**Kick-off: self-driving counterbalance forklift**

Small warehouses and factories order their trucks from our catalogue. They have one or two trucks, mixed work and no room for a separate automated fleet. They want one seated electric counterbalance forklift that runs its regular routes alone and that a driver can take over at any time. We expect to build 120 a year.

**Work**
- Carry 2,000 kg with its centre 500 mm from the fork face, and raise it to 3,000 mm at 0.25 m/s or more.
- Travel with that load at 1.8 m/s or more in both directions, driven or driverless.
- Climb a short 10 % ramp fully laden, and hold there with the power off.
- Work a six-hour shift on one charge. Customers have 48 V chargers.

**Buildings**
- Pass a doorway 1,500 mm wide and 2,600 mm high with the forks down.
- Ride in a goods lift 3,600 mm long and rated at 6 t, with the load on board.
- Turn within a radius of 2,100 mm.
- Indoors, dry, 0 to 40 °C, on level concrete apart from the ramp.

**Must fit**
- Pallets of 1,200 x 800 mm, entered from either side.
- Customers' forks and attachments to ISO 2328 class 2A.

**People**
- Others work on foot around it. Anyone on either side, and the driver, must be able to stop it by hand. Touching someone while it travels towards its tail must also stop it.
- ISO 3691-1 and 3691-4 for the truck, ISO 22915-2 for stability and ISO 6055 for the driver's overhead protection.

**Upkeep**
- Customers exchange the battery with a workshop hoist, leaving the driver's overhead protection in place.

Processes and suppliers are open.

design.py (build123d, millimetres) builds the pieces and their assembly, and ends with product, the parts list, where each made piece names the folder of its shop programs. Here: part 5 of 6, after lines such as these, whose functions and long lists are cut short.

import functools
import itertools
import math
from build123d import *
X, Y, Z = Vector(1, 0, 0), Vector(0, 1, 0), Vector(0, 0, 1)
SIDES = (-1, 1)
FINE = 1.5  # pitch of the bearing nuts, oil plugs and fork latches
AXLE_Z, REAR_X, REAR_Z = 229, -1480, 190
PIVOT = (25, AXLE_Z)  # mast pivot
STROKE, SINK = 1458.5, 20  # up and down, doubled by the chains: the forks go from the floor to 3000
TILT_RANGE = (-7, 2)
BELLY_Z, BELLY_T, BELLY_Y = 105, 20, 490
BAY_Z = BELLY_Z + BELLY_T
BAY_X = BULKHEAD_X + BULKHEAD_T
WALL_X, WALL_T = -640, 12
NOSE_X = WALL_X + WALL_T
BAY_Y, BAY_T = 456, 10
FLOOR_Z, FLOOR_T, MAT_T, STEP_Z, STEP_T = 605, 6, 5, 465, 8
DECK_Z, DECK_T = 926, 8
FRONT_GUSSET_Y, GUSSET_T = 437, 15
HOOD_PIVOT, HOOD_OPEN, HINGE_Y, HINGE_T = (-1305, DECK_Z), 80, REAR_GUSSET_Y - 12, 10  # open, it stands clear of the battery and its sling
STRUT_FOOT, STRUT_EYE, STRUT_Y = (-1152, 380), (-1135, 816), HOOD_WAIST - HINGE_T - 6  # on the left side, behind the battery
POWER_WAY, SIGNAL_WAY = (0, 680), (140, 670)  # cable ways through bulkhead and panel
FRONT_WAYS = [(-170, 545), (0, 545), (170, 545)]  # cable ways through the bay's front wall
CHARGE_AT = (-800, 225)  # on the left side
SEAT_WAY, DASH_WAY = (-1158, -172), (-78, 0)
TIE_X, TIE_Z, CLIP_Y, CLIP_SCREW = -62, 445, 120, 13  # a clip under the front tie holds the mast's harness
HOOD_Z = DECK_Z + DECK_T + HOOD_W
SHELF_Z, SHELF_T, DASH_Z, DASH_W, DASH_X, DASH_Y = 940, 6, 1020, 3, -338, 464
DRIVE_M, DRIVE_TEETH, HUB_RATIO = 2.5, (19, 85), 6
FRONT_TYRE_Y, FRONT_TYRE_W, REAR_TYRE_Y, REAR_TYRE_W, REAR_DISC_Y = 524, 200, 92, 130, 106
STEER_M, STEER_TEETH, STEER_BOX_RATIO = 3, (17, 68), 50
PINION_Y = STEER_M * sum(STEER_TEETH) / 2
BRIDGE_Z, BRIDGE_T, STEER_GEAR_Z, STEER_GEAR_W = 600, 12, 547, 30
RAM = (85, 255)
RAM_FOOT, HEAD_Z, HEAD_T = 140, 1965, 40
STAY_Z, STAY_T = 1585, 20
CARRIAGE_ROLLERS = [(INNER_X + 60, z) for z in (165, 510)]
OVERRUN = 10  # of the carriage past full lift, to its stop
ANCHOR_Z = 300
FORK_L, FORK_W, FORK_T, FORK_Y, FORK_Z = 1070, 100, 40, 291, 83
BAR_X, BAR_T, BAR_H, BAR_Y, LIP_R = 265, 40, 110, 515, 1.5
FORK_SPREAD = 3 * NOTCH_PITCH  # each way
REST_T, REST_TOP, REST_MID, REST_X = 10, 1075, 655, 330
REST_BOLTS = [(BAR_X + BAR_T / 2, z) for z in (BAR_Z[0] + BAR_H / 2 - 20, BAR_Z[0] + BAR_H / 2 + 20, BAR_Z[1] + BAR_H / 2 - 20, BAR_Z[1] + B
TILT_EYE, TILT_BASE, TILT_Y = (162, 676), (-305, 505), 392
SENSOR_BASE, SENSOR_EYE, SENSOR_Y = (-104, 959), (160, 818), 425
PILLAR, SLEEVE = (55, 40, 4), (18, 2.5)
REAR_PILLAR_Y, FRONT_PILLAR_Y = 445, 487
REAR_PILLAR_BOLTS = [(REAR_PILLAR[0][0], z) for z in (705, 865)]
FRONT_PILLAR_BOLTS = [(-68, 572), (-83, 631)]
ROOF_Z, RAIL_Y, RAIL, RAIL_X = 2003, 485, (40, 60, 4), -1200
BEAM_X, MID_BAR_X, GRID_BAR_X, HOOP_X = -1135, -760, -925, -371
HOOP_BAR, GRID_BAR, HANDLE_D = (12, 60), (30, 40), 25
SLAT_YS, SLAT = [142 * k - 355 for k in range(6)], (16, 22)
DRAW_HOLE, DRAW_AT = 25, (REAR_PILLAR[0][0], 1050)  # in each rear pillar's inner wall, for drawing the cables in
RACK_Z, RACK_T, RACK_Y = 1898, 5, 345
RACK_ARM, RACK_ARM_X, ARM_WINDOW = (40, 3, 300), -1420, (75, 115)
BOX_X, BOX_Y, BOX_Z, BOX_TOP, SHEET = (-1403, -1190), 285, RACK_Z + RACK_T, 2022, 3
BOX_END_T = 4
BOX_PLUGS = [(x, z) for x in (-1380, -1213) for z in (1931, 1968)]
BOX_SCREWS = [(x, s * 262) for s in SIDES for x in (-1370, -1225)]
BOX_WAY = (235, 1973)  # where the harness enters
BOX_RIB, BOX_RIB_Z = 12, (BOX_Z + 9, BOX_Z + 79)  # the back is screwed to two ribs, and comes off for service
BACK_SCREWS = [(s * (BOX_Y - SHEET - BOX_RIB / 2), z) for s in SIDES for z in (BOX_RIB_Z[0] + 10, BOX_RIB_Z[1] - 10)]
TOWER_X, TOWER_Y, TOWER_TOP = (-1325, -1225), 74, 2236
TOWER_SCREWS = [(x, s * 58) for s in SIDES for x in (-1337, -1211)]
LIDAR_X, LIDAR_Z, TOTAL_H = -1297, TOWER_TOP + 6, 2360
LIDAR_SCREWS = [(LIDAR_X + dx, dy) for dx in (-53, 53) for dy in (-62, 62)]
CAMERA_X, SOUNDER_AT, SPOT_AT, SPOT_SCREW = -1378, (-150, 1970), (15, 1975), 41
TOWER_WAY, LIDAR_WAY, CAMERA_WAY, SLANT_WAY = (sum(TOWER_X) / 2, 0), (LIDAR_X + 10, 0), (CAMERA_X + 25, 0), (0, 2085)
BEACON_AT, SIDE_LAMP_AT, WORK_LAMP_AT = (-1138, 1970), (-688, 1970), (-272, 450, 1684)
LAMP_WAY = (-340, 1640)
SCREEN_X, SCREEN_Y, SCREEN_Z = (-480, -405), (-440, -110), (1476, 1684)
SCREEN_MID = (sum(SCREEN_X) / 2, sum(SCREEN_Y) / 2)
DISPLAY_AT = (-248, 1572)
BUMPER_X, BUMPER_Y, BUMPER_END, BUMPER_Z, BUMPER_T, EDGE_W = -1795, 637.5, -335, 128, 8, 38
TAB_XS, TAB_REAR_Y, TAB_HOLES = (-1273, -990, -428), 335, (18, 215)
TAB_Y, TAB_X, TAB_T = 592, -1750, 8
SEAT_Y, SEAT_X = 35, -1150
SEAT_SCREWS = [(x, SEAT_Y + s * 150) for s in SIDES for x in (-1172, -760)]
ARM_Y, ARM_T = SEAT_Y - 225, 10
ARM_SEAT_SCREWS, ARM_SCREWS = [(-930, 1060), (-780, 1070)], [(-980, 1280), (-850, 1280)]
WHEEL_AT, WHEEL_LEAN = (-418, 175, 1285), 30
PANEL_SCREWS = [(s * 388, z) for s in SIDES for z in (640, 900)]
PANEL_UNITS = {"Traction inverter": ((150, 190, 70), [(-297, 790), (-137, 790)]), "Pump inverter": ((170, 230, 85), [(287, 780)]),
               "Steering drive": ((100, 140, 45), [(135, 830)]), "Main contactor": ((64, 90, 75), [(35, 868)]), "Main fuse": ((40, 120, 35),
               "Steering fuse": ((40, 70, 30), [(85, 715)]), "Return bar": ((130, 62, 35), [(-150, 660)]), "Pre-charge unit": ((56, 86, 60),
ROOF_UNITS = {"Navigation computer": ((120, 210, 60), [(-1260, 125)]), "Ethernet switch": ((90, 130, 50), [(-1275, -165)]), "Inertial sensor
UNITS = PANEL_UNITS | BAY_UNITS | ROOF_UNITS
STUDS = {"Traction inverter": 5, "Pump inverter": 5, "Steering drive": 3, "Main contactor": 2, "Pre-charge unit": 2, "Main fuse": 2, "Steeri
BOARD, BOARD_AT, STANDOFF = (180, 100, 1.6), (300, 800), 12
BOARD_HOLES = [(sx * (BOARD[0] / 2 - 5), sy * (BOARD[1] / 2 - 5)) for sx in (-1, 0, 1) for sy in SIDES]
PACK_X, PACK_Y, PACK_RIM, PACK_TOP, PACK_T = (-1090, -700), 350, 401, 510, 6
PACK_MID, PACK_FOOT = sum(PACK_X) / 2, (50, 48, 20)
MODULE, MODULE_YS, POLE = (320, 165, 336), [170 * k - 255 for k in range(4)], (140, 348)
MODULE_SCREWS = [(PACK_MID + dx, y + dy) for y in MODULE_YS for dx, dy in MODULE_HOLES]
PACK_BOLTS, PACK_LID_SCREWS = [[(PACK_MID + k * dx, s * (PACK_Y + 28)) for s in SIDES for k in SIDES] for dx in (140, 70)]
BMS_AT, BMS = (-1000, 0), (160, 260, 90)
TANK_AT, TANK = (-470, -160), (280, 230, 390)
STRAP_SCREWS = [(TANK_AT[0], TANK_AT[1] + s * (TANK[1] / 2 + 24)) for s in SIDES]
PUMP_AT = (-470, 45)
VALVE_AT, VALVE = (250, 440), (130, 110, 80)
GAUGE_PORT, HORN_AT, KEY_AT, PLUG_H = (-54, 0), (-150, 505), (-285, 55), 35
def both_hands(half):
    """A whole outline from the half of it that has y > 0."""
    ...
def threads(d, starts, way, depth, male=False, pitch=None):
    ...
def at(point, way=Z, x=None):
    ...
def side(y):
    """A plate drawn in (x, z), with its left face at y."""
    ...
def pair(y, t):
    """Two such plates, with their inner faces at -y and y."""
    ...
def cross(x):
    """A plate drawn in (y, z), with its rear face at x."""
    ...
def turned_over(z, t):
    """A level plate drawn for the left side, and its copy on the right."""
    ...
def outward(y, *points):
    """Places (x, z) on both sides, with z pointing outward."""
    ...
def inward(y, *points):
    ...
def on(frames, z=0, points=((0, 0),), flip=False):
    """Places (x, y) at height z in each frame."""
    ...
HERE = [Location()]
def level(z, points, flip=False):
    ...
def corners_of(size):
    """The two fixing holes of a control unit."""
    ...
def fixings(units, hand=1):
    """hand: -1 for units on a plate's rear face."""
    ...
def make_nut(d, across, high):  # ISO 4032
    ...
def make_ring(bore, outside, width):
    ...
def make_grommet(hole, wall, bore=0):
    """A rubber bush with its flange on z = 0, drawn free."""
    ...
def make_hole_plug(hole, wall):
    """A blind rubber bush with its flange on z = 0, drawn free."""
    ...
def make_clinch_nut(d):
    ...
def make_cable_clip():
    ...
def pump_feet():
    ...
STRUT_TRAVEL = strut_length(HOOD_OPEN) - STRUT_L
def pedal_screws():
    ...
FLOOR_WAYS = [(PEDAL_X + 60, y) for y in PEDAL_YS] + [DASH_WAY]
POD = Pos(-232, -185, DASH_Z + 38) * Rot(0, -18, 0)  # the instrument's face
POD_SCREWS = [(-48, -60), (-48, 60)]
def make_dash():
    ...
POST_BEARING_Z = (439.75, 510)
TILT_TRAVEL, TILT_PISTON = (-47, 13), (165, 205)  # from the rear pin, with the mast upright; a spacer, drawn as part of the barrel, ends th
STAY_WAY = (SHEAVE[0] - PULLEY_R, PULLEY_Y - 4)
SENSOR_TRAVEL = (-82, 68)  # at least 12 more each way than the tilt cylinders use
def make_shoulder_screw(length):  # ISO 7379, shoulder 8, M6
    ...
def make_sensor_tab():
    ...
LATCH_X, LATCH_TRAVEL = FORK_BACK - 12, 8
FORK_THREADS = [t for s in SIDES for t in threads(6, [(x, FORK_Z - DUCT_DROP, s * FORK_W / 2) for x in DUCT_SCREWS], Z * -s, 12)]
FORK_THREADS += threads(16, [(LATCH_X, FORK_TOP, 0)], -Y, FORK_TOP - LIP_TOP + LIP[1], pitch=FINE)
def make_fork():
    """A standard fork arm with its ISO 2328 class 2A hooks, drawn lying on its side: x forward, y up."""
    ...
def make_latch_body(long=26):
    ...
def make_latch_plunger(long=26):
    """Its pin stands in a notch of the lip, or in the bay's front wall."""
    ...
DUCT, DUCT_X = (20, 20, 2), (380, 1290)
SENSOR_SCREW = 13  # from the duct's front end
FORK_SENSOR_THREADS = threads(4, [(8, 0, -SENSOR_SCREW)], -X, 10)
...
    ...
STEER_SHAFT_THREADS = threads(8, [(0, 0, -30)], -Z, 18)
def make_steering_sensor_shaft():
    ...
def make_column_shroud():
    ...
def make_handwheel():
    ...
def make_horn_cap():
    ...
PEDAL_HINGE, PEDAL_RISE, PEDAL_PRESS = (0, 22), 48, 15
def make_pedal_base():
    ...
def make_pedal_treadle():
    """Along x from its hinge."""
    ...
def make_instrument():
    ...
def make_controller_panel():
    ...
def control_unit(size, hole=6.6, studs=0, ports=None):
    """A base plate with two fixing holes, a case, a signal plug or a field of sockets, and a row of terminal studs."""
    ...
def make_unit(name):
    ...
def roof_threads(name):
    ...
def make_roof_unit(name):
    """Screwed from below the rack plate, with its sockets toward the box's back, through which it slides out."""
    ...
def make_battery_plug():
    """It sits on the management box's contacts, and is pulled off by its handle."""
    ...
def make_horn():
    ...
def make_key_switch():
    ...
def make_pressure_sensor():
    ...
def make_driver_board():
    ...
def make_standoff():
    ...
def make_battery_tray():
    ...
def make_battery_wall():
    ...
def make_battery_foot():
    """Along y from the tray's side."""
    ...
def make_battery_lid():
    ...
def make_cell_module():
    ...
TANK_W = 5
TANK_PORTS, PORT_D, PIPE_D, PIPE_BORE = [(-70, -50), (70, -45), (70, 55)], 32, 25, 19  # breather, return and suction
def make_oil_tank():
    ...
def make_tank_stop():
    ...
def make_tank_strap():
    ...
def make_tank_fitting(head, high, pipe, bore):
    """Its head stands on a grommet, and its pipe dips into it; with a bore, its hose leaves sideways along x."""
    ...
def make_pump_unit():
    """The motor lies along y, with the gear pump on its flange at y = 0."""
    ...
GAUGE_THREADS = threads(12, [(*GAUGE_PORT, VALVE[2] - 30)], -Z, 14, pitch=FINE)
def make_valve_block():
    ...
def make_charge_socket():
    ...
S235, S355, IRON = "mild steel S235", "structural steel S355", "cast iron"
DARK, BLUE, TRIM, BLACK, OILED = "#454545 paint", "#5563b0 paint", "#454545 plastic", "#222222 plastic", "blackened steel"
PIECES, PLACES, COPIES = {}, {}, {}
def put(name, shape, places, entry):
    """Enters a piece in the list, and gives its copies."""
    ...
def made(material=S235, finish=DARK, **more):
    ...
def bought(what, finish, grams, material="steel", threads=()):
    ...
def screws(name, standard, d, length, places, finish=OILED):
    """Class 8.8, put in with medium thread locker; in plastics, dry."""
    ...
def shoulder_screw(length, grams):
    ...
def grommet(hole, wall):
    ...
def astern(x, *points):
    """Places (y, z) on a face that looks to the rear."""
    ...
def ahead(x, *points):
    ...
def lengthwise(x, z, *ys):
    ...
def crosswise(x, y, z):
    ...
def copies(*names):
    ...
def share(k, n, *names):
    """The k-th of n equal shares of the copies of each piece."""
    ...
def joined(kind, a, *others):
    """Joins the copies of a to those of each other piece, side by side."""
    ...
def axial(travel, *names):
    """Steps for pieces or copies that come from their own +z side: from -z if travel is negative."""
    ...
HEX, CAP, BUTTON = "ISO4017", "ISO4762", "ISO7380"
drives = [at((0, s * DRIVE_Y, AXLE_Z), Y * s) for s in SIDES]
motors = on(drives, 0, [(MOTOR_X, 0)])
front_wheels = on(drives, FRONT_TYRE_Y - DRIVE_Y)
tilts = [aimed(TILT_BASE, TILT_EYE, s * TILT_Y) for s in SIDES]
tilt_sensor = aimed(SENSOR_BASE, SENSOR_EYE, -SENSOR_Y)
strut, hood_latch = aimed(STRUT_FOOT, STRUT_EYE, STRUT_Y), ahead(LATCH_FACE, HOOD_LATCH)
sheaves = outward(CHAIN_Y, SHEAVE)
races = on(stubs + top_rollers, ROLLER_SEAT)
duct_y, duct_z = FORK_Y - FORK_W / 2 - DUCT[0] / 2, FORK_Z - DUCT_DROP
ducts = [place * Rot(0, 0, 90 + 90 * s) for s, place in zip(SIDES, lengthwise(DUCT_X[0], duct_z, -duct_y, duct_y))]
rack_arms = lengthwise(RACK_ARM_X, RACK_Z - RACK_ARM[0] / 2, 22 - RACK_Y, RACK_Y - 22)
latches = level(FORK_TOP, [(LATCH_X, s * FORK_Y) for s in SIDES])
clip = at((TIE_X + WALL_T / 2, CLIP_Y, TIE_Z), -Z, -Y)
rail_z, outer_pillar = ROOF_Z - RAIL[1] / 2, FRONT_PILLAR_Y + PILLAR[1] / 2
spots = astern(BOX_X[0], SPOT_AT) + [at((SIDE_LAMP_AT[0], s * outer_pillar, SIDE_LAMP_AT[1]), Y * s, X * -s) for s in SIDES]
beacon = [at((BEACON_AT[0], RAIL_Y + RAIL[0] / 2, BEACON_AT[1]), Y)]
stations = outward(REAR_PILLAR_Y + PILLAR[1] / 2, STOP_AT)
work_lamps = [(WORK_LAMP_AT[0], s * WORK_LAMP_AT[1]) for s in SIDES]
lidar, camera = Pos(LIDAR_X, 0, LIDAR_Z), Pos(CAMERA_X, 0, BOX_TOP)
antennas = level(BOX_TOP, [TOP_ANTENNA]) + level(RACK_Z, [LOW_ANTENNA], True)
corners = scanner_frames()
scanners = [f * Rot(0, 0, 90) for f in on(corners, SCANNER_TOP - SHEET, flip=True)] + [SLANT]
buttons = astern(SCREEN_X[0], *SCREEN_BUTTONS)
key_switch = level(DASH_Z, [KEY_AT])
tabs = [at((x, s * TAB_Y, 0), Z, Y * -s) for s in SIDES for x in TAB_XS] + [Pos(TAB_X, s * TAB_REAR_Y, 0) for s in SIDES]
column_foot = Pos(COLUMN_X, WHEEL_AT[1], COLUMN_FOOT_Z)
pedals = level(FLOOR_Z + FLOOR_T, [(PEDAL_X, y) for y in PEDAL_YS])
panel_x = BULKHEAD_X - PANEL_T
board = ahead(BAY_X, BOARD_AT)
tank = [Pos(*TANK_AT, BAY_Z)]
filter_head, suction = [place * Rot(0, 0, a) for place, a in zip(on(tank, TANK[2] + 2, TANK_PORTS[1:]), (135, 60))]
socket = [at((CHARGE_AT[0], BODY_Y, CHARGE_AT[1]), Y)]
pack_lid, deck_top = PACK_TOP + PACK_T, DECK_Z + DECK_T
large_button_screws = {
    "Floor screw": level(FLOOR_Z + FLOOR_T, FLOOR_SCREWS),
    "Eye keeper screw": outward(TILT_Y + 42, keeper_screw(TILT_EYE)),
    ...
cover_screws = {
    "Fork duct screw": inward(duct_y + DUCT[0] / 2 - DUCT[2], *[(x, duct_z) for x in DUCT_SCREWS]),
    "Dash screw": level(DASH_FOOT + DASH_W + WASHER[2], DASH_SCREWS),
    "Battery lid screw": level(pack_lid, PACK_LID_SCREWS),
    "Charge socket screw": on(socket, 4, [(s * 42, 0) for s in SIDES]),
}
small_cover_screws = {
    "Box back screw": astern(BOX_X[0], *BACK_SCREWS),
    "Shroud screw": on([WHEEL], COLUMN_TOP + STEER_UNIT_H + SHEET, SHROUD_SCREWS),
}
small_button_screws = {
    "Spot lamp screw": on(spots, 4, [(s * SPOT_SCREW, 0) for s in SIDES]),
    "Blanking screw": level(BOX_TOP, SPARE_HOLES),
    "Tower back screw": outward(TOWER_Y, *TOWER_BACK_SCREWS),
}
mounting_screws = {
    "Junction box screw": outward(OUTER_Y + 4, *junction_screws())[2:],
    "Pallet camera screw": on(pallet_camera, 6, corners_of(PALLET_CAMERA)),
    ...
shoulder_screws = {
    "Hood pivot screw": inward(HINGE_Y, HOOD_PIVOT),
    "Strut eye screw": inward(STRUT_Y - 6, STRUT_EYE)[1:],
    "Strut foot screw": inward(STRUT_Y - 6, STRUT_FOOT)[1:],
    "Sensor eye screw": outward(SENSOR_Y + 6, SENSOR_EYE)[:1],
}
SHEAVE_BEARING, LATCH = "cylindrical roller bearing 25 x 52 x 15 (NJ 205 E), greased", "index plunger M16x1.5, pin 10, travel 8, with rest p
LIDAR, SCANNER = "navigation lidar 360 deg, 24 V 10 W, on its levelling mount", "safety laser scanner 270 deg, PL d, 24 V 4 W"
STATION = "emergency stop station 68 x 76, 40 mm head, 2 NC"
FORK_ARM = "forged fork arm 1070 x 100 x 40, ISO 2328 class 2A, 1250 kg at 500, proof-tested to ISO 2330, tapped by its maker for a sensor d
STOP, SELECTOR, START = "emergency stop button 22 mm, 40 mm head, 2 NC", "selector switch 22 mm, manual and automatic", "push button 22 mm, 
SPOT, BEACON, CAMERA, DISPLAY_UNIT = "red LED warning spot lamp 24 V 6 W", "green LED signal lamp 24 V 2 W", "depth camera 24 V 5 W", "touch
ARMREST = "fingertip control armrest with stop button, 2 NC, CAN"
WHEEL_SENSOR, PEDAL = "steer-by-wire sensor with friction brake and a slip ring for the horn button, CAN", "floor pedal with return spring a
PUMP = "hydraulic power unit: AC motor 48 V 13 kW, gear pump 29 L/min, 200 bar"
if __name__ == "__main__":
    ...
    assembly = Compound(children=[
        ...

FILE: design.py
        *put("Fork", make_fork(), [side(s * FORK_Y) for s in SIDES], bought(FORK_ARM, DARK, 45900, "alloy steel 42CrMo4", FORK_THREADS)),  # Fork
        *put("Latch body", make_latch_body(), latches, bought(LATCH, "zinc steel", 38, threads=threads(16, [(0, 0, -1)], -Z, 25, True, FINE))),  # Latch body
        *put("Latch plunger", make_latch_plunger(), latches, bought(LATCH, BLACK, 38)),  # Latch plunger
        *put("Fork duct", make_fork_duct(), ducts, made()),  # Fork duct
        *put("Fork sensor", make_fork_sensor(), on(ducts, DUCT_X[1] - DUCT_X[0]), bought("fork-tip photoelectric sensor 24 V", TRIM, 60, "ABS", FORK_SENSOR_THREADS)),  # Fork sensor
        *screws("Fork sensor screw", BUTTON, 4, 10, inward(duct_y - DUCT[0] / 2, (DUCT_X[1] - SENSOR_SCREW, duct_z))),  # Fork sensor screw
        *put("Backrest side", make_backrest_side(), pair(BAR_Y, REST_T), made()),  # Backrest side
        *put("Backrest rail", make_backrest_rail(), [crosswise(REST_X, BAR_Y, z + REST_T / 2) for z in (REST_MID, REST_TOP)], made()),  # Backrest rail
        *put("Backrest bar", make_backrest_bar(), level(REST_MID + REST_T, [(REST_X, 149 * (k - 2.5)) for k in range(6)]), made()),  # Backrest bar
        *screws("Backrest bolt", HEX, 12, 30, outward(BAR_Y + REST_T, *REST_BOLTS)),  # Backrest bolt

        *put("Right rear pillar", make_right_rear_pillar(), side(-REAR_PILLAR_Y), made()),  # Right rear pillar
        *put("Left rear pillar", make_left_rear_pillar(), side(REAR_PILLAR_Y), made()),  # Left rear pillar
        *put("Pillar plug", make_hole_plug(DRAW_HOLE, PILLAR[2]), inward(REAR_PILLAR_Y - PILLAR[1] / 2, DRAW_AT), bought(f"blind grommet for a {DRAW_HOLE} mm hole", TRIM, 3, "rubber")),  # Pillar plug
        *put("Front pillar", make_front_pillar(), [side(s * FRONT_PILLAR_Y) for s in SIDES], made()),  # Front pillar
        *put("Pillar sleeve", make_pillar_sleeve(), outward(REAR_PILLAR_Y - PILLAR[1] / 2, *REAR_PILLAR_BOLTS) + outward(FRONT_PILLAR_Y - PILLAR[1] / 2, *FRONT_PILLAR_BOLTS), made()),  # Pillar sleeve
        *screws("Rear pillar bolt", HEX, 12, 55, outward(REAR_PILLAR_Y + PILLAR[1] / 2, *REAR_PILLAR_BOLTS)),  # Rear pillar bolt
        *put("Pillar pad", make_pillar_pad(), pair(FRONT_GUSSET_Y + GUSSET_T, GUSSET_T), made()),  # Pillar pad
        *put("Pillar plate", make_pillar_plate(), turned_over(DECK_Z, HOOD_Z - DECK_Z), made()),  # Pillar plate
        *screws("Front pillar bolt", HEX, 12, 70, outward(outer_pillar, *FRONT_PILLAR_BOLTS)),  # Front pillar bolt
        *put("Right rail", make_right_rail(), lengthwise(RAIL_X, rail_z, -RAIL_Y), made()),  # Right rail
        *put("Left rail", make_left_rail(), lengthwise(RAIL_X, rail_z, RAIL_Y), made()),  # Left rail
        *put("Rail cap", make_rail_cap(), lengthwise(RAIL_X - SHEET, rail_z, -RAIL_Y, RAIL_Y) + lengthwise(-890, rail_z, -RAIL_Y) + outward(outer_pillar, (MID_BAR_X, rail_z)), made()),  # Rail cap
        *put("Roof beam", make_roof_beam(), crosswise(BEAM_X, REAR_PILLAR_Y - PILLAR[1] / 2, ROOF_Z - SHEET - 25), made()),  # Roof beam
        *put("Beam cover", make_beam_cover(), Pos(0, 0, ROOF_Z - SHEET), made()),  # Beam cover
        *put("Mid bar", make_mid_bar(), crosswise(MID_BAR_X, outer_pillar, rail_z), made()),  # Mid bar
        *put("Grid bar", make_grid_bar(), crosswise(GRID_BAR_X, RAIL_Y - RAIL[0] / 2, ROOF_Z - GRID_BAR[1] / 2), made()),  # Grid bar
        *put("Roof link", make_roof_link(), lengthwise(GRID_BAR_X + GRID_BAR[0] / 2, ROOF_Z - GRID_BAR[1] / 2, 40, 235), made()),  # Roof link
        *put("Roof hoop", make_roof_hoop(), Pos(0, 0, ROOF_PLATE_Z + ROOF_PLATE_T + HOOP_BAR[1] / 2), made()),  # Roof hoop
        *put("Front slat", make_front_slat(), lengthwise(MID_BAR_X + RAIL[0] / 2, ROOF_Z - 16, *SLAT_YS), made()),  # Front slat
        *put("Rear slat", make_rear_slat(), lengthwise(BEAM_X + 40, ROOF_Z - 16, *SLAT_YS), made()),  # Rear slat
        *put("Grab handle", make_grab_handle(), side(FRONT_PILLAR_Y - 1), made()),  # Grab handle
        *put("Dash shelf", make_dash_shelf(), Pos(0, 0, SHELF_Z), made()),  # Dash shelf
        *put("Kick panel", make_kick_panel(), HERE, made()),  # Kick panel
        *put("Dash side", make_dash_side(), pair(DASH_Y, SHEET), made()),  # Dash side
        *put("Sensor tab", make_sensor_tab(), side(-SENSOR_Y - 19), made()),  # Sensor tab
        *put("Roof plate", make_roof_plate(), Pos(0, 0, ROOF_PLATE_Z), made()),  # Roof plate
        *put("Lamp bracket", make_lamp_bracket(), pair(outer_pillar, 5), made()),  # Lamp bracket
        *put("Lamp shelf", make_lamp_shelf(), turned_over(WORK_LAMP_AT[2] - 5, 5), made()),  # Lamp shelf
        *put("Rack hanger", make_rack_hanger(), cross(BEAM_X - 48), made()),  # Rack hanger
        *put("Rack plate", make_rack_plate(), Pos(0, 0, RACK_Z), made()),  # Rack plate
        *put("Rack arm", make_rack_arm(), [place * Rot(0, 0, 90 - 90 * s) for s, place in zip(SIDES, rack_arms)], made()),  # Rack arm
        *put("Arm cap", make_arm_cap(), on(rack_arms, -SHEET) + on(rack_arms, RACK_ARM[2]), made()),  # Arm cap
        *put("Work lamp", make_work_lamp(), level(WORK_LAMP_AT[2], work_lamps), bought("work lamp 24 V 18 W, LED", TRIM, 600, "aluminium", WORK_LAMP_THREADS)),  # Work lamp
        *put("Spot lamp", make_spot_lamp(), spots, bought(SPOT, TRIM, 280, "aluminium")),  # Spot lamp
        *put("Spot lens", make_spot_lens(), spots, bought(SPOT, "#6e0c0c plastic", 8, "PC")),  # Spot lens
        *put("Beacon base", make_beacon_base(), beacon, bought(BEACON, TRIM, 90, "ABS")),  # Beacon base
        *put("Beacon body", make_beacon_body(), beacon, bought(BEACON, "#d0d0d0 plastic", 70, "ABS")),  # Beacon body
        *put("Beacon lens", make_beacon_lens(), beacon, bought(BEACON, "#14e014 plastic", 30, "PC")),  # Beacon lens
        *screws("Beacon screw", CAP, 4, 12, on(beacon, 8, [(s * 24, 0) for s in SIDES])),  # Beacon screw
        *put("Station base", make_station_base(), stations, bought(STATION, TRIM, 71, "ABS")),  # Station base
        *put("Station lid", make_station_lid(), stations, bought(STATION, "#dcdcdc plastic", 40, "ABS")),  # Station lid
        *put("Station collar", make_station_collar(), on(stations, 53), bought(STATION, "#d8c850 plastic", 14, "PA6")),  # Station collar
        *put("Station head", make_stop_head(), on(stations, 53), bought(STATION, "#d81010 plastic", 14, "PA6")),  # Station head
        *screws("Station screw", CAP, 4, 40, on(stations, 32, [(0, s * 27) for s in SIDES])),  # Station screw

        *put("Roof box", make_roof_box(), HERE, made()),  # Roof box
        *put("Box plug", make_hole_plug(10, SHEET), outward(BOX_Y, *BOX_PLUGS), bought("blind grommet for a 10 mm hole", BLACK, 1, "rubber")),  # Box plug
        *put("Box back", make_box_back(), cross(BOX_X[0]), made()),  # Box back
        *put("Box rib", make_box_rib(), level(BOX_RIB_Z[0], [(BOX_X[0] + BOX_END_T + BOX_RIB / 2, y) for y, _ in BACK_SCREWS[::2]]), made()),  # Box rib
        *put("Box front", make_box_front(), cross(BOX_X[1] - BOX_END_T), made()),  # Box front
        *put("Box nut", make_clinch_nut(6), level(BOX_Z + SHEET, BOX_SCREWS) + level(BOX_TOP - SHEET, TOWER_SCREWS, True), {"bought": "CLINCH M6"}),  # Box nut
        *put("Camera nut", make_clinch_nut(5), level(BOX_TOP - SHEET, camera_screws(), True), {"bought": "CLINCH M5"}),  # Camera nut
        *screws("Roof box screw", HEX, 6, 12, level(RACK_Z, BOX_SCREWS, True)),  # Roof box screw
        *put("Navigation computer", make_roof_unit("Navigation computer"), level(BOX_Z, UNITS["Navigation computer"][1]), bought("fanless navigation computer with Wi-Fi and two antenna sockets, IP67, 24 V 45 W", "aluminium", 1900, "aluminium", roof_threads("Navigation computer"))),  # Navigation computer
        *put("Ethernet switch", make_roof_unit("Ethernet switch"), level(BOX_Z, UNITS["Ethernet switch"][1]), bought("Ethernet switch, IP67, 6 sockets with 24 V power over Ethernet for 40 W, 24 V 5 W", BLACK, 380, "aluminium", roof_threads("Ethernet switch"))),  # Ethernet switch
        *put("Inertial sensor", make_roof_unit("Inertial sensor"), level(BOX_Z, UNITS["Inertial sensor"][1]), bought("inertial sensor, IP67, 24 V 1 W", "#d06a18 paint", 90, "aluminium", roof_threads("Inertial sensor"))),  # Inertial sensor
        *screws("Roof unit screw", CAP, 5, 16, level(RACK_Z, fixings(ROOF_UNITS), True)),  # Roof unit screw
        *put("Antenna", make_antenna(), antennas, bought("Wi-Fi antenna 2.4 and 5.8 GHz, IP67, stud M12, with its lead", TRIM, 70, "ASA", threads(12, [(0, 0, 0)], -Z, ANTENNA_STUD, True))),  # Antenna
        *put("Antenna nut", make_nut(12, 18, 10.8), on(antennas[:1], -SHEET, flip=True) + on(antennas[1:], -RACK_T, flip=True), {"bought": "ISO4032 M12"}),  # Antenna nut
        *put("Sounder", make_sounder(), astern(BOX_X[0], SOUNDER_AT), bought("voice sounder 24 V 5 W", "#9a9a9a plastic", 150, "ABS")),  # Sounder
        *screws("Sounder screw", BUTTON, 4, 20, on(astern(BOX_X[0], SOUNDER_AT), SOUNDER[2], corners_of(SOUNDER)), "zinc steel"),  # Sounder screw
        *put("Tower foot", make_tower_foot(), Pos(0, 0, BOX_TOP), made()),  # Tower foot
        *put("Tower shell", make_tower_shell(), HERE, made()),  # Tower shell
        *put("Tower back", make_tower_back(), HERE, made()),  # Tower back
        *put("Tower top", make_tower_top(), Pos(0, 0, TOWER_TOP), made()),  # Tower top
        *put("Tower visor", make_tower_visor(), HERE, made()),  # Tower visor
        *put("Slant cheek", make_slant_cheek(), pair(SLANT_Y - SHEET - SLANT_CHEEK_T, SLANT_CHEEK_T), made()),  # Slant cheek
        *put("Slant bracket", make_slant_bracket(), SLANT, made()),  # Slant bracket
        *screws("Slant screw", CAP, 5, 8, outward(SLANT_Y, *[on_slant(0, z) for z in SLANT_SCREWS]), "zinc steel"),  # Slant screw
        *screws("Tower screw", HEX, 6, 12, level(BOX_TOP + 5, TOWER_SCREWS), "zinc steel"),  # Tower screw
        *put("Lidar mount", make_lidar_mount(), lidar, bought(LIDAR, "#5a5a5a paint", 450, "aluminium")),  # Lidar mount
        *put("Lidar body", make_lidar_body(), lidar, bought(LIDAR, "#9a9a9a paint", 550, "aluminium")),  # Lidar body
        *put("Lidar plate", make_lidar_plate(), lidar, bought(LIDAR, "#333333 paint", 10, "aluminium")),  # Lidar plate
        *put("Lidar head", make_lidar_head(), lidar, bought(LIDAR, "#333333 plastic", 250, "PC")),  # Lidar head
        *screws("Lidar screw", CAP, 6, 12, level(LIDAR_Z + 6, LIDAR_SCREWS), "zinc steel"),  # Lidar screw
        *put("Scanner base", make_scanner_base(), scanners, bought(SCANNER, "#2b78c2 paint", 110, "aluminium", SCANNER_THREADS)),  # Scanner base
        *put("Scanner dome", make_scanner_dome(), scanners, bought(SCANNER, "#151515 plastic", 60, "PC")),  # Scanner dome
        *screws("Scanner screw", BUTTON, 5, 10, on(scanners, -SHEET, SCANNER_SCREWS, True)),  # Scanner screw
        *put("Camera bracket", make_camera_bracket(), camera * cross(0), made()),  # Camera bracket
        *screws("Camera foot screw", BUTTON, 5, 8, level(BOX_TOP + SHEET, camera_screws())),  # Camera foot screw
        *put("Camera", make_camera(), camera, bought(CAMERA, DARK, 260, "aluminium", CAMERA_THREADS)),  # Camera
        *put("Camera window", make_camera_window(), camera, bought(CAMERA, "#b8b8b8 plastic", 10, "PC")),  # Camera window
        *screws("Camera screw", BUTTON, 4, 8, outward(40, *[(CAMERA_X, BOX_TOP + z) for z in CAMERA_SCREWS]), "zinc steel"),  # Camera screw

        *put("Screen swivel", make_screen_swivel(), Pos(*SCREEN_MID, SCREEN_Z[1]), bought("pendant swivel tube 48 x 253, with flanges", DARK, 1100, "aluminium")),  # Screen swivel
        *screws("Swivel top screw", HEX, 8, 16, level(ROOF_PLATE_Z - 8, SWIVEL_SCREWS, True), "zinc steel"),  # Swivel top screw
        *screws("Swivel foot screw", CAP, 6, 25, level(SCREEN_Z[1] + 12, SWIVEL_FOOT)),  # Swivel foot screw
        *put("Screen case", make_screen_case(), HERE, made()),  # Screen case
        *put("Screen pad", make_screen_pad(), Pos(0, 0, SCREEN_Z[1] - SHEET - PAD_T), made()),  # Screen pad
        *put("Screen rib", make_screen_rib(), level(SCREEN_Z[0] + SHEET, [(RIB_X, y - s * (SHEET + RIB / 2)) for s, y in zip(SIDES, SCREEN_Y)]), made()),  # Screen rib
        *put("Screen back", make_screen_back(), HERE, made()),  # Screen back
        *screws("Screen back screw", BUTTON, 4, 12, [at((RIB_X, y, sum(SCREEN_Z) / 2), Y * s) for s, y in zip(SIDES, SCREEN_Y)]),  # Screen back screw
        *put("Display", make_display(), astern(SCREEN_X[0], DISPLAY_AT), bought(DISPLAY_UNIT, "#101010 plastic", 900, "ABS")),  # Display
        *put("Display glass", make_display_glass(), astern(SCREEN_X[0], DISPLAY_AT), bought(DISPLAY_UNIT, "#f2f2f2 plastic", 70, "glass")),  # Display glass
        *put("Stop button", make_button_body(), buttons[0], bought(STOP, "#dcdcdc plastic", 42, "PA6", BUTTON_THREADS)),  # Stop button
        *put("Stop button head", make_stop_head(), buttons[0], bought(STOP, "#d81010 plastic", 14, "PA6")),  # Stop button head
        *put("Mode selector", make_button_body(), buttons[1], bought(SELECTOR, "#dcdcdc plastic", 42, "PA6", BUTTON_THREADS)),  # Mode selector
        *put("Mode selector knob", make_selector_knob(), buttons[1], bought(SELECTOR, "#707070 plastic", 6, "PA6")),  # Mode selector knob
        *put("Start button", make_button_body(), buttons[2], bought(START, "#dcdcdc plastic", 30, "PA6", BUTTON_THREADS)),  # Start button
        *put("Start button cap", make_start_cap(), buttons[2], bought(START, "#dcdcdc plastic", 6, "PA6")),  # Start button cap
        *put("Button ring", make_button_ring(), on(buttons + key_switch, -SHEET, flip=True), bought("fixing ring M22 x 1.5", BLACK, 4, "PA6", threads(22, [(0, 0, 0)], Z, 6, pitch=1.5))),  # Button ring

        *put("Bumper plate", make_bumper_plate(), Pos(0, 0, BUMPER_Z), made()),  # Bumper plate
        *put("Safety edge", make_safety_edge(), HERE, bought("contact safety edge 38 x 27, two channels, 4.1 m", "#454545 rubber", 3400, "rubber EPDM")),  # Safety edge
        *put("Bumper tab", make_bumper_tab(), tabs, made(S355)),  # Bumper tab
        *screws("Bumper bolt", HEX, 10, 25, on(tabs, BELLY_Z - TAB_T, [(TAB_HOLES[1], 0)], True)),  # Bumper bolt
        *put("Cable guard", make_cable_guard(), lengthwise(-1545, BUMPER_Z + BUMPER_T + 15, -564, 564), made()),  # Cable guard
        *put("Scanner hood", make_scanner_hood(), corners, made()),  # Scanner hood
        *put("Scanner skirt", make_scanner_skirt(), on(corners, SCANNER_TOP + SHEET - SKIRT_H / 2), made()),  # Scanner skirt
        *put("Scanner kerb", make_scanner_kerb(), on(corners, KERB_H / 2), made()),  # Scanner kerb
        *screws("Scanner hood screw", BUTTON, 6, 10, on(corners, SHEET, HOOD_SCREWS)),  # Scanner hood screw

        *put("Seat", make_seat(), Pos(0, SEAT_Y, 0), bought("forklift suspension seat with slide rails, left armrest, lap belt, and seat and belt switches", TRIM, 19000, "steel", SEAT_THREADS)),  # Seat
        *screws("Seat bolt", HEX, 8, 20, level(HOOD_Z + 6, SEAT_SCREWS)),  # Seat bolt
        *put("Armrest bracket", make_armrest_bracket(), side(ARM_Y), made()),  # Armrest bracket
        *put("Armrest boss", make_ring(8.4, 36, 5), [at((x, ARM_FACE, z), -Y) for x, z in ARM_SEAT_SCREWS], bought("thick washer 8.4 x 36 x 5", OILED, 38)),  # Armrest boss
        *screws("Armrest bracket screw", CAP, 8, 30, [at((x, ARM_FACE - 5, z), -Y) for x, z in ARM_SEAT_SCREWS]),  # Armrest bracket screw
        *put("Armrest", make_armrest(), HERE, bought(ARMREST, TRIM, 3200, "ABS", ARM_THREADS)),  # Armrest
        *put("Armrest stop head", make_stop_head(), ARM_STOP * Pos(0, 0, -8), bought(ARMREST, "#d81010 plastic", 14, "PA6")),  # Armrest stop head
        *screws("Armrest screw", BUTTON, 8, 25, [at((x, ARM_Y, z), Y) for x, z in ARM_SCREWS]),  # Armrest screw
        *put("Dash", make_dash(), HERE, made("ABS", TRIM)),  # Dash
        *put("Instrument", make_instrument(), POD, bought("truck instrument display 24 V 3 W, CAN", "#505050 plastic", 240, "ABS")),  # Instrument
        *screws("Instrument screw", BUTTON, 4, 16, on([POD], 7, POD_SCREWS)),  # Instrument screw
        *put("Instrument nut", make_nut(4, 7, 3.2), on([POD], -DASH_W, POD_SCREWS, True), {"bought": "ISO4032 M4"}),  # Instrument nut
        *put("Key switch", make_key_switch(), key_switch, bought("key switch 22 mm, off and on, with its key", BLACK, 67, "PA6", BUTTON_THREADS)),  # Key switch
        *put("Column foot", make_column_foot(), column_foot, made()),  # Column foot
        *put("Column", make_column(), column_foot * Pos(0, 0, 6) * Rot(0, -WHEEL_LEAN, 0), made()),  # Column
        *put("Column head", make_column_head(), WHEEL * Pos(0, 0, COLUMN_TOP - 6), made()),  # Column head

        *put("Steering sensor", make_steering_sensor(), WHEEL, bought(WHEEL_SENSOR, BLACK, 1200, "aluminium", STEER_UNIT_THREADS)),  # Steering sensor
        *put("Steering sensor shaft", make_steering_sensor_shaft(), WHEEL, bought(WHEEL_SENSOR, "ground steel", 250, threads=STEER_SHAFT_THREADS)),  # Steering sensor shaft
        *screws("Steering sensor screw", CAP, 6, 14, on([WHEEL], COLUMN_TOP + 8, STEER_UNIT_SCREWS)),  # Steering sensor screw
        *put("Column shroud", make_column_shroud(), WHEEL, made("ASA", TRIM)),  # Column shroud
        *put("Handwheel", make_handwheel(), WHEEL, bought("steering wheel 357 mm, one spoke, with knob", TRIM, 1300, "polyurethane on steel")),  # Handwheel
        *screws("Handwheel screw", CAP, 8, 25, on([WHEEL], -20)),  # Handwheel screw
        *put("Horn cap", make_horn_cap(), WHEEL, bought("horn button 58 mm, 1 NO", TRIM, 25, "ABS")),  # Horn cap
        *put("Pedal base", make_pedal_base(), pedals, bought(PEDAL, TRIM, 650, "PA6-GF30")),  # Pedal base
        *put("Pedal treadle", make_pedal_treadle(), [p * Pos(0, 0, PEDAL_HINGE[1]) * Rot(0, -PEDAL_RISE, 0) for p in pedals], bought(PEDAL, TRIM, 160, "PA6-GF30")),  # Pedal treadle
        *screws("Pedal screw", CAP, 6, 12, level(FLOOR_Z + FLOOR_T + 5, pedal_screws())),  # Pedal screw

        *put("Controller panel", make_controller_panel(), cross(panel_x), made("aluminium 6061-T6", "aluminium")),  # Controller panel
        *screws("Panel screw", CAP, 8, 30, astern(panel_x, *PANEL_SCREWS)),  # Panel screw
        *put("Traction inverter", make_unit("Traction inverter"), astern(panel_x, *UNITS["Traction inverter"][1]), bought("AC motor inverter 48 V, 350 A peak, safe torque off", "#707070 plastic", 2000, "aluminium")),  # Traction inverter
        *put("Pump inverter", make_unit("Pump inverter"), astern(panel_x, *UNITS["Pump inverter"][1]), bought("AC motor inverter 48 V, 550 A peak, safe torque off", "#707070 plastic", 3400, "aluminium")),  # Pump inverter
        *put("Steering drive", make_unit("Steering drive"), astern(panel_x, *UNITS["Steering drive"][1]), bought("steering servo drive 48 V, 70 A peak", "#707070 plastic", 700, "aluminium")),  # Steering drive
        *put("Main contactor", make_unit("Main contactor"), astern(panel_x, *UNITS["Main contactor"][1]), bought("DC contactor 48 V 600 A with mirror contact, coil 24 V", BLACK, 650, "PBT-GF30")),  # Main contactor
        *put("Pre-charge unit", make_unit("Pre-charge unit"), astern(panel_x, *UNITS["Pre-charge unit"][1]), bought("pre-charge unit 80 V: relay with coil 24 V, 10 ohm 50 W resistor, 10 A fuse", BLACK, 240, "PBT-GF30")),  # Pre-charge unit
        *put("Main fuse", make_unit("Main fuse"), astern(panel_x, *UNITS["Main fuse"][1]), bought("fuse 630 A 80 V in its holder", BLACK, 160, "PBT-GF30")),  # Main fuse
        *put("Steering fuse", make_unit("Steering fuse"), astern(panel_x, *UNITS["Steering fuse"][1]), bought("fuse 50 A 80 V in its holder", BLACK, 60, "PBT-GF30")),  # Steering fuse
        *put("Return bar", make_unit("Return bar"), astern(panel_x, *UNITS["Return bar"][1]), bought("insulated bus bar 600 A, five studs", BLACK, 480, "PBT-GF30")),  # Return bar
        *screws("Controller screw", CAP, 6, 14, astern(panel_x - 6, *fixings(PANEL_UNITS, -1))),  # Controller screw
        *put("DC-DC converter", make_unit("DC-DC converter"), ahead(BAY_X, *UNITS["DC-DC converter"][1]), bought("DC-DC converter 48 V to 24 V, 600 W, with enable input", "aluminium", 1400, "aluminium")),  # DC-DC converter
        *put("Safety controller", make_unit("Safety controller"), ahead(BAY_X, *UNITS["Safety controller"][1]), bought("vehicle safety controller, two channels, CAN, 27 sockets with supplies limited to 2 A, 24 V 8 W", "#e6c21a plastic", 950, "ABS")),  # Safety controller
        *put("Fuse box", make_unit("Fuse box"), ahead(BAY_X, *UNITS["Fuse box"][1]), bought("sealed distribution box 24 V 30 A, eleven fused outlets, switched over CAN", BLACK, 550, "PBT-GF30")),  # Fuse box
        *put("Board standoff", make_standoff(), on(board, 0, BOARD_HOLES), bought("hexagon standoff M3 x 12, male and female", "brass", 3, "brass", threads(3, [(0, 0, 0)], -Z, 6, True) + threads(3, [(0, 0, STANDOFF)], -Z, 7))),  # Board standoff
        *put("Driver board", make_driver_board(), on(board, STANDOFF), made("FR4", "green plastic")),  # Driver board
        *screws("Board screw", CAP, 3, 6, on(board, STANDOFF + BOARD[2], BOARD_HOLES)),  # Board screw
        *put("Battery tray", make_battery_tray(), HERE, made()),  # Battery tray
        *put("Battery wall", make_battery_wall(), [cross(PACK_X[0]), cross(PACK_X[1] - PACK_T)], made()),  # Battery wall
        *put("Battery foot", make_battery_foot(), [Pos(x, math.copysign(PACK_Y, y), BAY_Z) * Rot(0, 0, 180 * (y < 0)) for x, y in PACK_BOLTS], made()),  # Battery foot
        *put("Cell module", make_cell_module(), level(BAY_Z + PACK_T, [(PACK_MID, y) for y in MODULE_YS]), bought("lithium iron phosphate module 12 V 450 Ah, with slave board and thermistors", "#2a62a8 plastic", 40000, "aluminium")),  # Cell module
        *screws("Module screw", CAP, 5, 10, level(BAY_Z + PACK_T + 5, MODULE_SCREWS)),  # Module screw
        *put("Battery lid", make_battery_lid(), Pos(0, 0, PACK_TOP), made()),  # Battery lid
        *put("Battery management box", control_unit(BMS, studs=STUDS["Battery management box"]), level(pack_lid, [BMS_AT]), bought("battery management box 48 V 600 A, 1000 A for 30 s: master board, protection, contactors, 700 A fuse, an outlet fused at 20 A, socket", "#d06a18 paint", 4200)),  # Battery management box
        *screws("Management box screw", CAP, 6, 12, on(level(pack_lid, [BMS_AT]), 6, corners_of(BMS))),  # Management box screw
        *put("Battery plug", make_battery_plug(), level(pack_lid, [BMS_AT]), bought("battery plug 640 A with pull handle, charging, auxiliary and pilot contacts", "#b02018 plastic", 900, "PA6-GF30")),  # Battery plug
        *screws("Battery bolt", HEX, 12, 35, level(BAY_Z + PACK_FOOT[2], PACK_BOLTS)),  # Battery bolt
        *put("Charge socket", make_charge_socket(), socket, bought("charging socket 48 V 250 A, with pilot and CAN contacts", BLACK, 520, "PA6")),  # Charge socket
        *put("Oil tank", make_oil_tank(), tank, made("HDPE", "#e6e6dc plastic")),  # Oil tank
        *put("Tank stop", make_tank_stop(), [crosswise(TANK_AT[0] + s * (TANK[0] / 2 + 4), 50 - TANK_AT[1], BAY_Z + 30) for s in SIDES], made()),  # Tank stop
        *put("Tank strap", make_tank_strap(), tank, made(S235, "zinc steel")),  # Tank strap
        *screws("Strap screw", CAP, 8, 16, level(BAY_Z + SHEET, STRAP_SCREWS)),  # Strap screw
        *put("Tank grommet", make_grommet(PORT_D, TANK_W + 2, PIPE_D - 0.8), on(tank, TANK[2], TANK_PORTS), bought("tank grommet for a 32 mm hole and a 25 mm pipe", "black rubber", 5, "rubber NBR")),  # Tank grommet
        *put("Tank breather", make_tank_fitting(50, 35, 40, 0), on(tank, TANK[2] + 2, TANK_PORTS[:1]), bought("filler breather, push-in 25", BLACK, 70, "PA6")),  # Tank breather
        *put("Return filter", make_tank_fitting(72, 45, 300, PIPE_BORE), filter_head, bought("return filter 10 um, 40 L/min, side inlet, push-in 25", BLACK, 420, "PA6")),  # Return filter
        *put("Suction fitting", make_tank_fitting(38, 36, 355, PIPE_BORE), suction, bought("suction strainer with elbow for a 19 mm hose, push-in 25", "zinc steel", 180)),  # Suction fitting
        *put("Pump unit", make_pump_unit(), Pos(*PUMP_AT, BAY_Z), bought(PUMP, "aluminium", 49000)),  # Pump unit
        *screws("Pump bolt", CAP, 10, 40, level(BAY_Z + 22, pump_feet())),  # Pump bolt
        *put("Valve block", make_valve_block(), ahead(NOSE_X, VALVE_AT), bought("proportional valve block, lift and tilt, with relief (50 bar for tilting forward), load-holding and hand lowering valves, coils 24 V", "zinc steel", 6500, threads=GAUGE_THREADS)),  # Valve block
        *put("Pressure sensor", make_pressure_sensor(), on(PLACES["Valve block"], VALVE[2] - 30, [GAUGE_PORT]), bought("pressure sensor 250 bar, two channels, M12x1.5, 24 V", "stainless steel", 90, threads=threads(12, [(0, 0, 0)], -Z, 10, True, FINE))),  # Pressure sensor
        *put("Horn", make_horn(), ahead(TIE_X + WALL_T, HORN_AT), bought("disc horn 24 V 40 W, 105 dB, stud M8", BLACK, 260, threads=threads(8, [(0, 0, 0)], -Z, 11, male=True))),  # Horn

        *put("Power bush", make_grommet(90, 40), ahead(BAY_X, POWER_WAY), grommet(90, 40)),  # Power bush
        *put("Signal bush", make_grommet(50, 40), ahead(BAY_X, SIGNAL_WAY), grommet(50, 40)),  # Signal bush
        *put("Wall bush", make_grommet(70, 12), astern(WALL_X, *FRONT_WAYS) + inward(BAY_Y, CHARGE_AT)[1:], grommet(70, 12)),  # Wall bush
        *put("Battery bush", make_grommet(60, 6), level(PACK_TOP, [BMS_AT], True), grommet(60, 6)),  # Battery bush
        *put("Long bush", make_grommet(25, 12), level(HOOD_Z, [SEAT_WAY]) + astern(BEAM_X - 48, BOX_WAY) + level(BOX_TOP - SHEET, [TOWER_WAY], True)
             + level(SCREEN_Z[1] - SHEET - PAD_T, [SCREEN_MID], True), grommet(25, 12)),  # Long bush
        *put("Short bush", make_grommet(24, 6), level(FLOOR_Z, FLOOR_WAYS, True) + level(SHELF_Z, SHELF_WAYS, True) + level(ROOF_PLATE_Z + ROOF_PLATE_T, [SCREEN_MID])
             + astern(BOX_X[1] - BOX_END_T, BOX_WAY) + level(TOWER_TOP, [LIDAR_WAY], True), grommet(24, 6)),  # Short bush
        *put("Small bush", make_grommet(14, 3), inward(FRONT_PILLAR_Y - PILLAR[1] / 2, SIDE_LAMP_AT, LAMP_WAY) + on(scanners, -SHEET, flip=True) + astern(TOWER_X[0], SLANT_WAY)
             + level(BOX_TOP - SHEET, [CAMERA_WAY], True) + level(STAY_Z + STAY_T, both_hands([STAY_WAY])[::-1]), grommet(14, 3)),  # Small bush
        *put("Cable clip", make_cable_clip(), clip, bought("lined steel clip for a 10 mm cable, M5", "zinc steel", 6.5)),  # Cable clip
        *screws("Cable clip screw", CAP, 5, 10, on([clip], 1.8, [(CLIP_SCREW, 0)])),  # Cable clip screw

        *screws("Large button screw", BUTTON, 8, 16, large_button_screws),  # Large button screw
        *screws("Cover screw", BUTTON, 6, 12, cover_screws),  # Cover screw
        *screws("Small cover screw", BUTTON, 5, 12, small_cover_screws),  # Small cover screw
        *screws("Small button screw", BUTTON, 4, 8, small_button_screws),  # Small button screw
        *screws("Mounting screw", CAP, 6, 16, mounting_screws),  # Mounting screw
        *put("Shoulder screw", make_shoulder_screw(12), shoulder_screws, shoulder_screw(12, 11)),  # Shoulder screw
    ])

    def wheel(k):
        one = share(k, 2, "Hub shaft", "Planetary carrier", "Front rim", "Front tyre", "Front wheel bolt")
        return one + share(k, 3, "Large bearing cone", "Small bearing cone", "Thrust washer", "Lock nut")

    HANDS = list(enumerate(("right", "left")))
    OUTER_MAST = ["Right outer upright", "Left outer upright", "Upright head", "Outer flange", "Top plate", "Top brace", "Mast band", "Band rib", "Cylinder stay", "Chain guard", "Socket bracket", "Foot tie", "Foot gusset",
                  "Pivot lug", "Inner tilt lug", "Lug bridge", "Outer tilt lug", "Sensor post"]
    REAR_PILLARS = ["Right rear pillar", "Left rear pillar"]
    INNER_MAST = ["Inner web", "Inner flange", "Crosshead", "Carriage stop", "Inner tie", "Sheave hanger"]
    CARRIAGE = ["Carriage plate", "Lower fork bar", "Upper fork bar", "Stop bar", "Fork stop", "Fork stop screw", "Chain lug", "Camera bar", "Pallet camera", "Pallet camera screw", "Front chain", "Backrest side", "Backrest rail", "Backrest bar", "Backrest bolt"]
    FORK = ["Fork", "Latch body", "Fork duct", "Fork duct screw", "Fork sensor", "Fork sensor screw"]
    BUSHED = {"Power bush": ["Bulkhead-1"], "Signal bush": ["Bulkhead-1"], "Wall bush": 3 * ["Front wall-1"] + ["Bay wall-2"], "Battery bush": ["Battery lid-1"],
              "Long bush": copies("Deck", "Rack hanger", "Roof box", "Screen pad"), "Short bush": 3 * ["Floor-1"] + 2 * ["Dash shelf-1"] + copies("Roof plate", "Box front", "Tower top"),
              "Small bush": sorted(2 * copies("Front pillar")) + copies("Scanner hood", "Slant bracket", "Tower back", "Roof box", "Cylinder stay")}

    def bushes(*hosts):
        """Steps for the cable bushes in these copies."""
        return axial(45 if "Bulkhead-1" in hosts else 13, *[f"{name}-{k + 1}" for name, seats in BUSHED.items() for k, host in enumerate(seats) if host in hosts])

    ROLLERS = list(zip(2 * ["inner mast"] + 4 * ["carriage"] + 2 * ["mast"], copies("Mast roller"), races))

    def on_rollers(body):
        return [f"{name}-{k + 1}" for k, (carrier, _, _) in enumerate(ROLLERS) if carrier == body for name in ("Mast roller race", "Pad shim", "Thrust pad")]

    bodies = {
        "frame": ["Belly-1"],
        "steering": (copies("Steer post", "Setting ring", "Steer leg", "Rear axle", "Steer gear", "Steer gear key", "Rear inner cone", "Rear outer cone", "Rear washer", "Rear lock nut")
                     + share(2, 3, "Large bearing cone", "Small bearing cone", "Thrust washer", "Lock nut")),
        "steering pinion": copies("Steer pinion", "Steer pinion key", "Steer pinion washer", "Steer pinion screw", "Steer motor shaft"),
        "mast": (copies(*OUTER_MAST, "Mast socket", "Junction box", "Junction box screw", "Pivot cap", "Pivot bush", "Pivot shim", "Pivot cap screw", "Eye pin", "Eye keeper screw", "Sensor eye screw",
                        "Lift barrel", "Barrel foot screw", "Height encoder", "Height encoder screw", "Top pin", "Top pin screw", "Top roller shim", "Rear chain")
                 + share(0, 2, "Pin keeper", "Anchor nut", "Anchor lock nut") + copies("Small bush")[-2:] + copies("Grease nipple")[2:6] + on_rollers("mast")),
        "inner mast": (copies(*INNER_MAST, "Lift rod", "Rod head screw", "Sheave shim", "Sheave pin", "Sheave keeper", "Sheave keeper screw", "Pulley circlip", "Sheave inner ring")
                       + share(0, 3, "Roller stub") + share(3, 4, "Grease nipple") + on_rollers("inner mast")),
        "carriage": copies(*CARRIAGE) + copies("Roller stub")[2:] + on_rollers("carriage") + share(1, 2, "Anchor nut", "Anchor lock nut"),
        "tilt sensor": copies("Tilt sensor"),
        "tilt sensor rod": copies("Tilt sensor rod"),
        "hood": copies("Deck", "Hood", "Hinge arm", "Strut lug", "Latch bracket", "Hood latch body", "Large spacer", "Seat", "Seat bolt", "Armrest bracket",
                       "Armrest boss", "Armrest bracket screw", "Armrest", "Armrest stop head", "Armrest screw", "Strut eye screw") + ["Long bush-1"],
        "hood latch": copies("Hood latch plunger"),
        "gas strut": copies("Gas strut"),
        "gas strut rod": copies("Gas strut rod"),
        "handwheel": copies("Steering sensor shaft", "Handwheel", "Handwheel screw", "Horn cap"),
        "accelerator": ["Pedal treadle-1"],
        "brake pedal": ["Pedal treadle-2"],
        **{copy.lower().replace("-", " "): [copy] for _, copy, _ in ROLLERS},
    }

    def hinge(name, parent, body, point, axis=Y, **more):
        return {"name": name, "type": "hinge", "on": parent, "moves": body, "at": list(point), "axis": list(axis), **more}

    def slide(name, parent, body, point, axis, travel, **more):
        return {**hinge(name, parent, body, point, axis, range=list(travel), **more), "type": "slide"}

    joints = [
        hinge("steer", "frame", "steering", (REAR_X, 0, POST_BEARING_Z[1]), Z, range=[-90, 90]),
        hinge("steering motor", "frame", "steering pinion", (REAR_X, PINION_Y, BRIDGE_Z), Z),
        hinge("tilt", "frame", "mast", (PIVOT[0], 0, PIVOT[1]), range=list(TILT_RANGE)),
        slide("lift", "mast", "inner mast", (RAM[0], 0, HEAD_Z), Z, (-SINK, STROKE)),
        slide("carriage lift", "inner mast", "carriage", (CARRIAGE_ROLLERS[0][0], 0, ANCHOR_Z), Z, (-SINK, STROKE + OVERRUN)),
        hinge("tilt sensor swing", "frame", "tilt sensor", tilt_sensor.position, range=[-2.2, 6.2]),
        slide("tilt sensor stroke", "tilt sensor", "tilt sensor rod", tilt_sensor.position, Plane(tilt_sensor).x_dir, SENSOR_TRAVEL),
        hinge("hood", "frame", "hood", (HOOD_PIVOT[0], 0, HOOD_PIVOT[1]), -Y, range=[0, HOOD_OPEN], after={"hood latch": LATCH_TRAVEL}, holds_by=["Gas strut-1", "Gas strut rod-1"]),
        slide("hood latch", "hood", "hood latch", hood_latch[0].position, X, (0, LATCH_TRAVEL)),
        hinge("strut swing", "frame", "gas strut", strut.position, range=[-3.6, 3.1]),
        slide("strut stroke", "gas strut", "gas strut rod", strut.position, Plane(strut).x_dir, (0, STRUT_TRAVEL)),
        hinge("handwheel", "frame", "handwheel", WHEEL_AT, Plane(WHEEL).z_dir, holds_by=["Steering sensor-1", "Steering sensor shaft-1"]),
        # Each pedal is held up by the return spring inside it
        *[hinge(name, "frame", name, PLACES["Pedal treadle"][k].position, range=[0, PEDAL_PRESS], holds_by=[f"Pedal base-{k + 1}", f"Pedal treadle-{k + 1}"])
          for k, name in enumerate(("accelerator", "brake pedal"))],
        *[hinge(name, parent, name, place.position) for parent, copy, place in ROLLERS for name in [copy.lower().replace("-", " ")]],
    ]
    loops = [{"between": ["tilt sensor rod", "mast"], "at": [SENSOR_EYE[0], -SENSOR_Y, SENSOR_EYE[1]], "axis": list(Y)},
             {"between": ["gas strut rod", "hood"], "at": [STRUT_EYE[0], STRUT_Y, STRUT_EYE[1]], "axis": list(Y)}]
    couples = [{"follows": "steering motor", "drive": "steer", "ratio": -STEER_TEETH[1] / STEER_TEETH[0], "between": ["Steer pinion-1", "Steer gear-1"]},
               {"follows": "carriage lift", "drive": "lift", "ratio": 1, "cable": True}]  # pulled by the two leaf chains
    stops = [{"joint": "lift", "at": at_end, "between": ["Lift rod-1", "Lift barrel-1"]} for at_end in (-SINK, STROKE)]
    stops += [{"joint": "carriage lift", "at": STROKE + OVERRUN, "between": ["Stop bar-1", "Carriage stop-1"]}]
    stops += [{"joint": "hood", "at": 0, "between": ["Deck-1", "Bulkhead-1"]}, {"joint": "hood", "at": HOOD_OPEN, "between": ["Gas strut rod-1", "Gas strut-1"]}]
    # Steering: 1 kW at 1500 rpm through 50:1 and 4:1. Lift and tilt: 160 bar rated, 200 bar at the relief valve, 29 L/min
    # Lift and tilt name one cylinder and are rated for both; their brakes are the load-holding valves. Forward, the throttles hold the tilt to 3 degrees a second
    powered = [{"joint": "steer", "by": ["Steer motor-1", "Steer motor shaft-1"], "rated": 450, "peak": 900, "speed": 45},
               {"joint": "tilt", "by": ["Tilt barrel-1", "Tilt rod-1"], "rated": 36000, "peak": 45000, "speed": 4, "brake": True},
               {"joint": "lift", "by": ["Lift barrel-1", "Lift rod-1"], "rated": 50900, "peak": 63600, "speed": 150, "brake": True}]

    for k, hand in HANDS:
        n, s = k + 1, SIDES[k]
        bodies |= {
            f"{hand} wheel": wheel(k),
            f"{hand} sun": share(k, 2, "Planetary sun", "Drive gear", "Drive gear key") + [f"Ball bearing inner ring-{n}"],
            f"{hand} rotor": share(k, 2, "Traction rotor", "Drive pinion", "Drive pinion key", "Brake disc", "Brake key"),
            f"{hand} rear wheel": share(k, 2, "Rear hub", "Rear inner cup", "Rear outer cup", "Rear seal", "Hub cap", "Rear rim", "Rear tyre", "Rear wheel bolt"),
            f"{hand} tilt barrel": [f"Tilt barrel-{n}"],
            f"{hand} tilt rod": share(k, 2, "Tilt rod", "Tilt rod eye"),
            f"{hand} sheave": [f"Sheave-{n}", f"Sheave outer ring-{n}", f"Sheave outer ring-{n + 2}"],
            f"{hand} fork": share(k, 2, *FORK),
            f"{hand} fork latch": [f"Latch plunger-{n}"],
            f"{hand} cable pulley": [f"Cable pulley-{n}"],
        }
        joints += [
            hinge(f"{hand} wheel", "frame", f"{hand} wheel", front_wheels[k].position),
            hinge(f"{hand} sun", "frame", f"{hand} sun", drives[k].position),
            hinge(f"{hand} motor", "frame", f"{hand} rotor", motors[k].position),
            hinge(f"{hand} rear wheel", "steering", f"{hand} rear wheel", (REAR_X, s * REAR_TYRE_Y, REAR_Z)),
            hinge(f"{hand} tilt swing", "frame", f"{hand} tilt barrel", tilts[k].position, range=[-4.2, 3]),
            slide(f"{hand} tilt stroke", f"{hand} tilt barrel", f"{hand} tilt rod", tilts[k].position, Plane(tilts[k]).x_dir, TILT_TRAVEL),
            # Sheave and pulley are idlers, turned by the chain and the cable that run over them
            hinge(f"{hand} sheave", "inner mast", f"{hand} sheave", sheaves[k].position),
            hinge(f"{hand} cable pulley", "inner mast", f"{hand} cable pulley", PLACES["Cable pulley"][k].position),
            slide(f"{hand} fork latch", f"{hand} fork", f"{hand} fork latch", latches[k].position, Z, (0, LATCH_TRAVEL)),
            slide(f"{hand} fork spread", "carriage", f"{hand} fork", latches[k].position, Y * s, (-FORK_SPREAD, FORK_SPREAD), after={f"{hand} fork latch": LATCH_TRAVEL},
                  holds_by=[f"Latch plunger-{n}", "Upper fork bar-1"]),
        ]
        stops += [{"joint": f"{hand} fork spread", "at": -FORK_SPREAD, "between": [f"Fork-{n}", "Fork stop-1"]},
                  {"joint": f"{hand} fork spread", "at": FORK_SPREAD, "between": [f"Fork-{n}", f"Backrest side-{n}"]}]
        loops.append({"between": [f"{hand} tilt rod", "mast"], "at": [TILT_EYE[0], s * TILT_Y, TILT_EYE[1]], "axis": list(Y)})
        couples += [{"follows": f"{hand} sun", "drive": f"{hand} wheel", "ratio": HUB_RATIO, "between": [f"Planetary sun-{n}", f"Planetary carrier-{n}"], "unit": True},
                    {"follows": f"{hand} motor", "drive": f"{hand} sun", "ratio": -DRIVE_TEETH[1] / DRIVE_TEETH[0], "between": [f"Drive pinion-{n}", f"Drive gear-{n}"]}]
        # 5 kW at 2230 rpm through 26.8:1 gives 2 m/s. The brakes give 940 N m a wheel: they hold the laden truck on 15 % and stop it at 0.16 g
        powered.append({"joint": f"{hand} wheel", "by": [f"Traction stator-{n}", f"Traction rotor-{n}"], "rated": 540, "peak": 1380, "speed": 500, "brake": True})

    joins = [
        *joined("weld", "Bay slab", "Belly", "Bulkhead"), *joined("weld", "Belly", "Bulkhead", "Front wall", "Bay wall", "Cheek", "Tank stop"), *joined("weld", "Bulkhead", "Bay wall", "Rear gusset", "Steer plate", "Steer rib", "Right side plate", "Left side plate"),
        *joined("weld", "Front wall", "Bay wall", "Cheek", "Right side plate", "Left side plate"), *joined("weld", "Cheek", "Front tie", "Keel bar"), *joined("weld", "Bay wall", "Cable tray"), *joined("weld", "Steer plate", "Steer rib", "Gear guard"),
        *[j for k, hand in HANDS for step_, fender_, side_ in [[f"{hand.title()} {n}" for n in ("step", "fender", "side plate")]]
          for j in joined("weld", step_, f"Cheek-{k + 1}", side_, f"Front gusset-{k + 1}") + joined("weld", fender_, side_, f"Front gusset-{k + 1}", f"Fender strap-{k + 1}")],
        *joined("weld", "Trunnion", "Cheek"), *joined("rests", "Floor mat", "Floor", "Floor hatch"),
        *[[f"{name}-{k + 1}", host, "press"] for name, seats in BUSHED.items() for k, host in enumerate(seats)],
        *joined("weld", "Deck", "Hinge arm", "Strut lug", "Latch bracket"), *joined("glue", "Hood", "Deck"), *joined("weld", "Pillar plate", "Bay wall", "Bulkhead"), *joined("weld", "Strut post", "Bay wall-2"),
        *joined("glue", "Right side cover", "Cover block-1", "Cover block-2"), *joined("glue", "Left side cover", "Cover block-3", "Cover block-4"),

        *joined("press", "Traction rotor", "Drive pinion", "Brake disc"), *joined("press", "Planetary sun", "Drive gear"),  # shrunk on warm over their keys
        *joined("press", "Gear case", "Gear case dowel"), *joined("press", "Steer rib", "Bridge dowel"),
        *[[shaft, f"{part}-{k + 1}", "press"] for k, shaft in enumerate(copies("Hub shaft")) for part in ("Large bearing cone", "Small bearing cone")],
        *joined("press", "Steer post", "Steer gear", "Small bearing cone-3"), *joined("press", "Steer motor shaft", "Steer pinion"),  # both gears are shrunk on over their keys
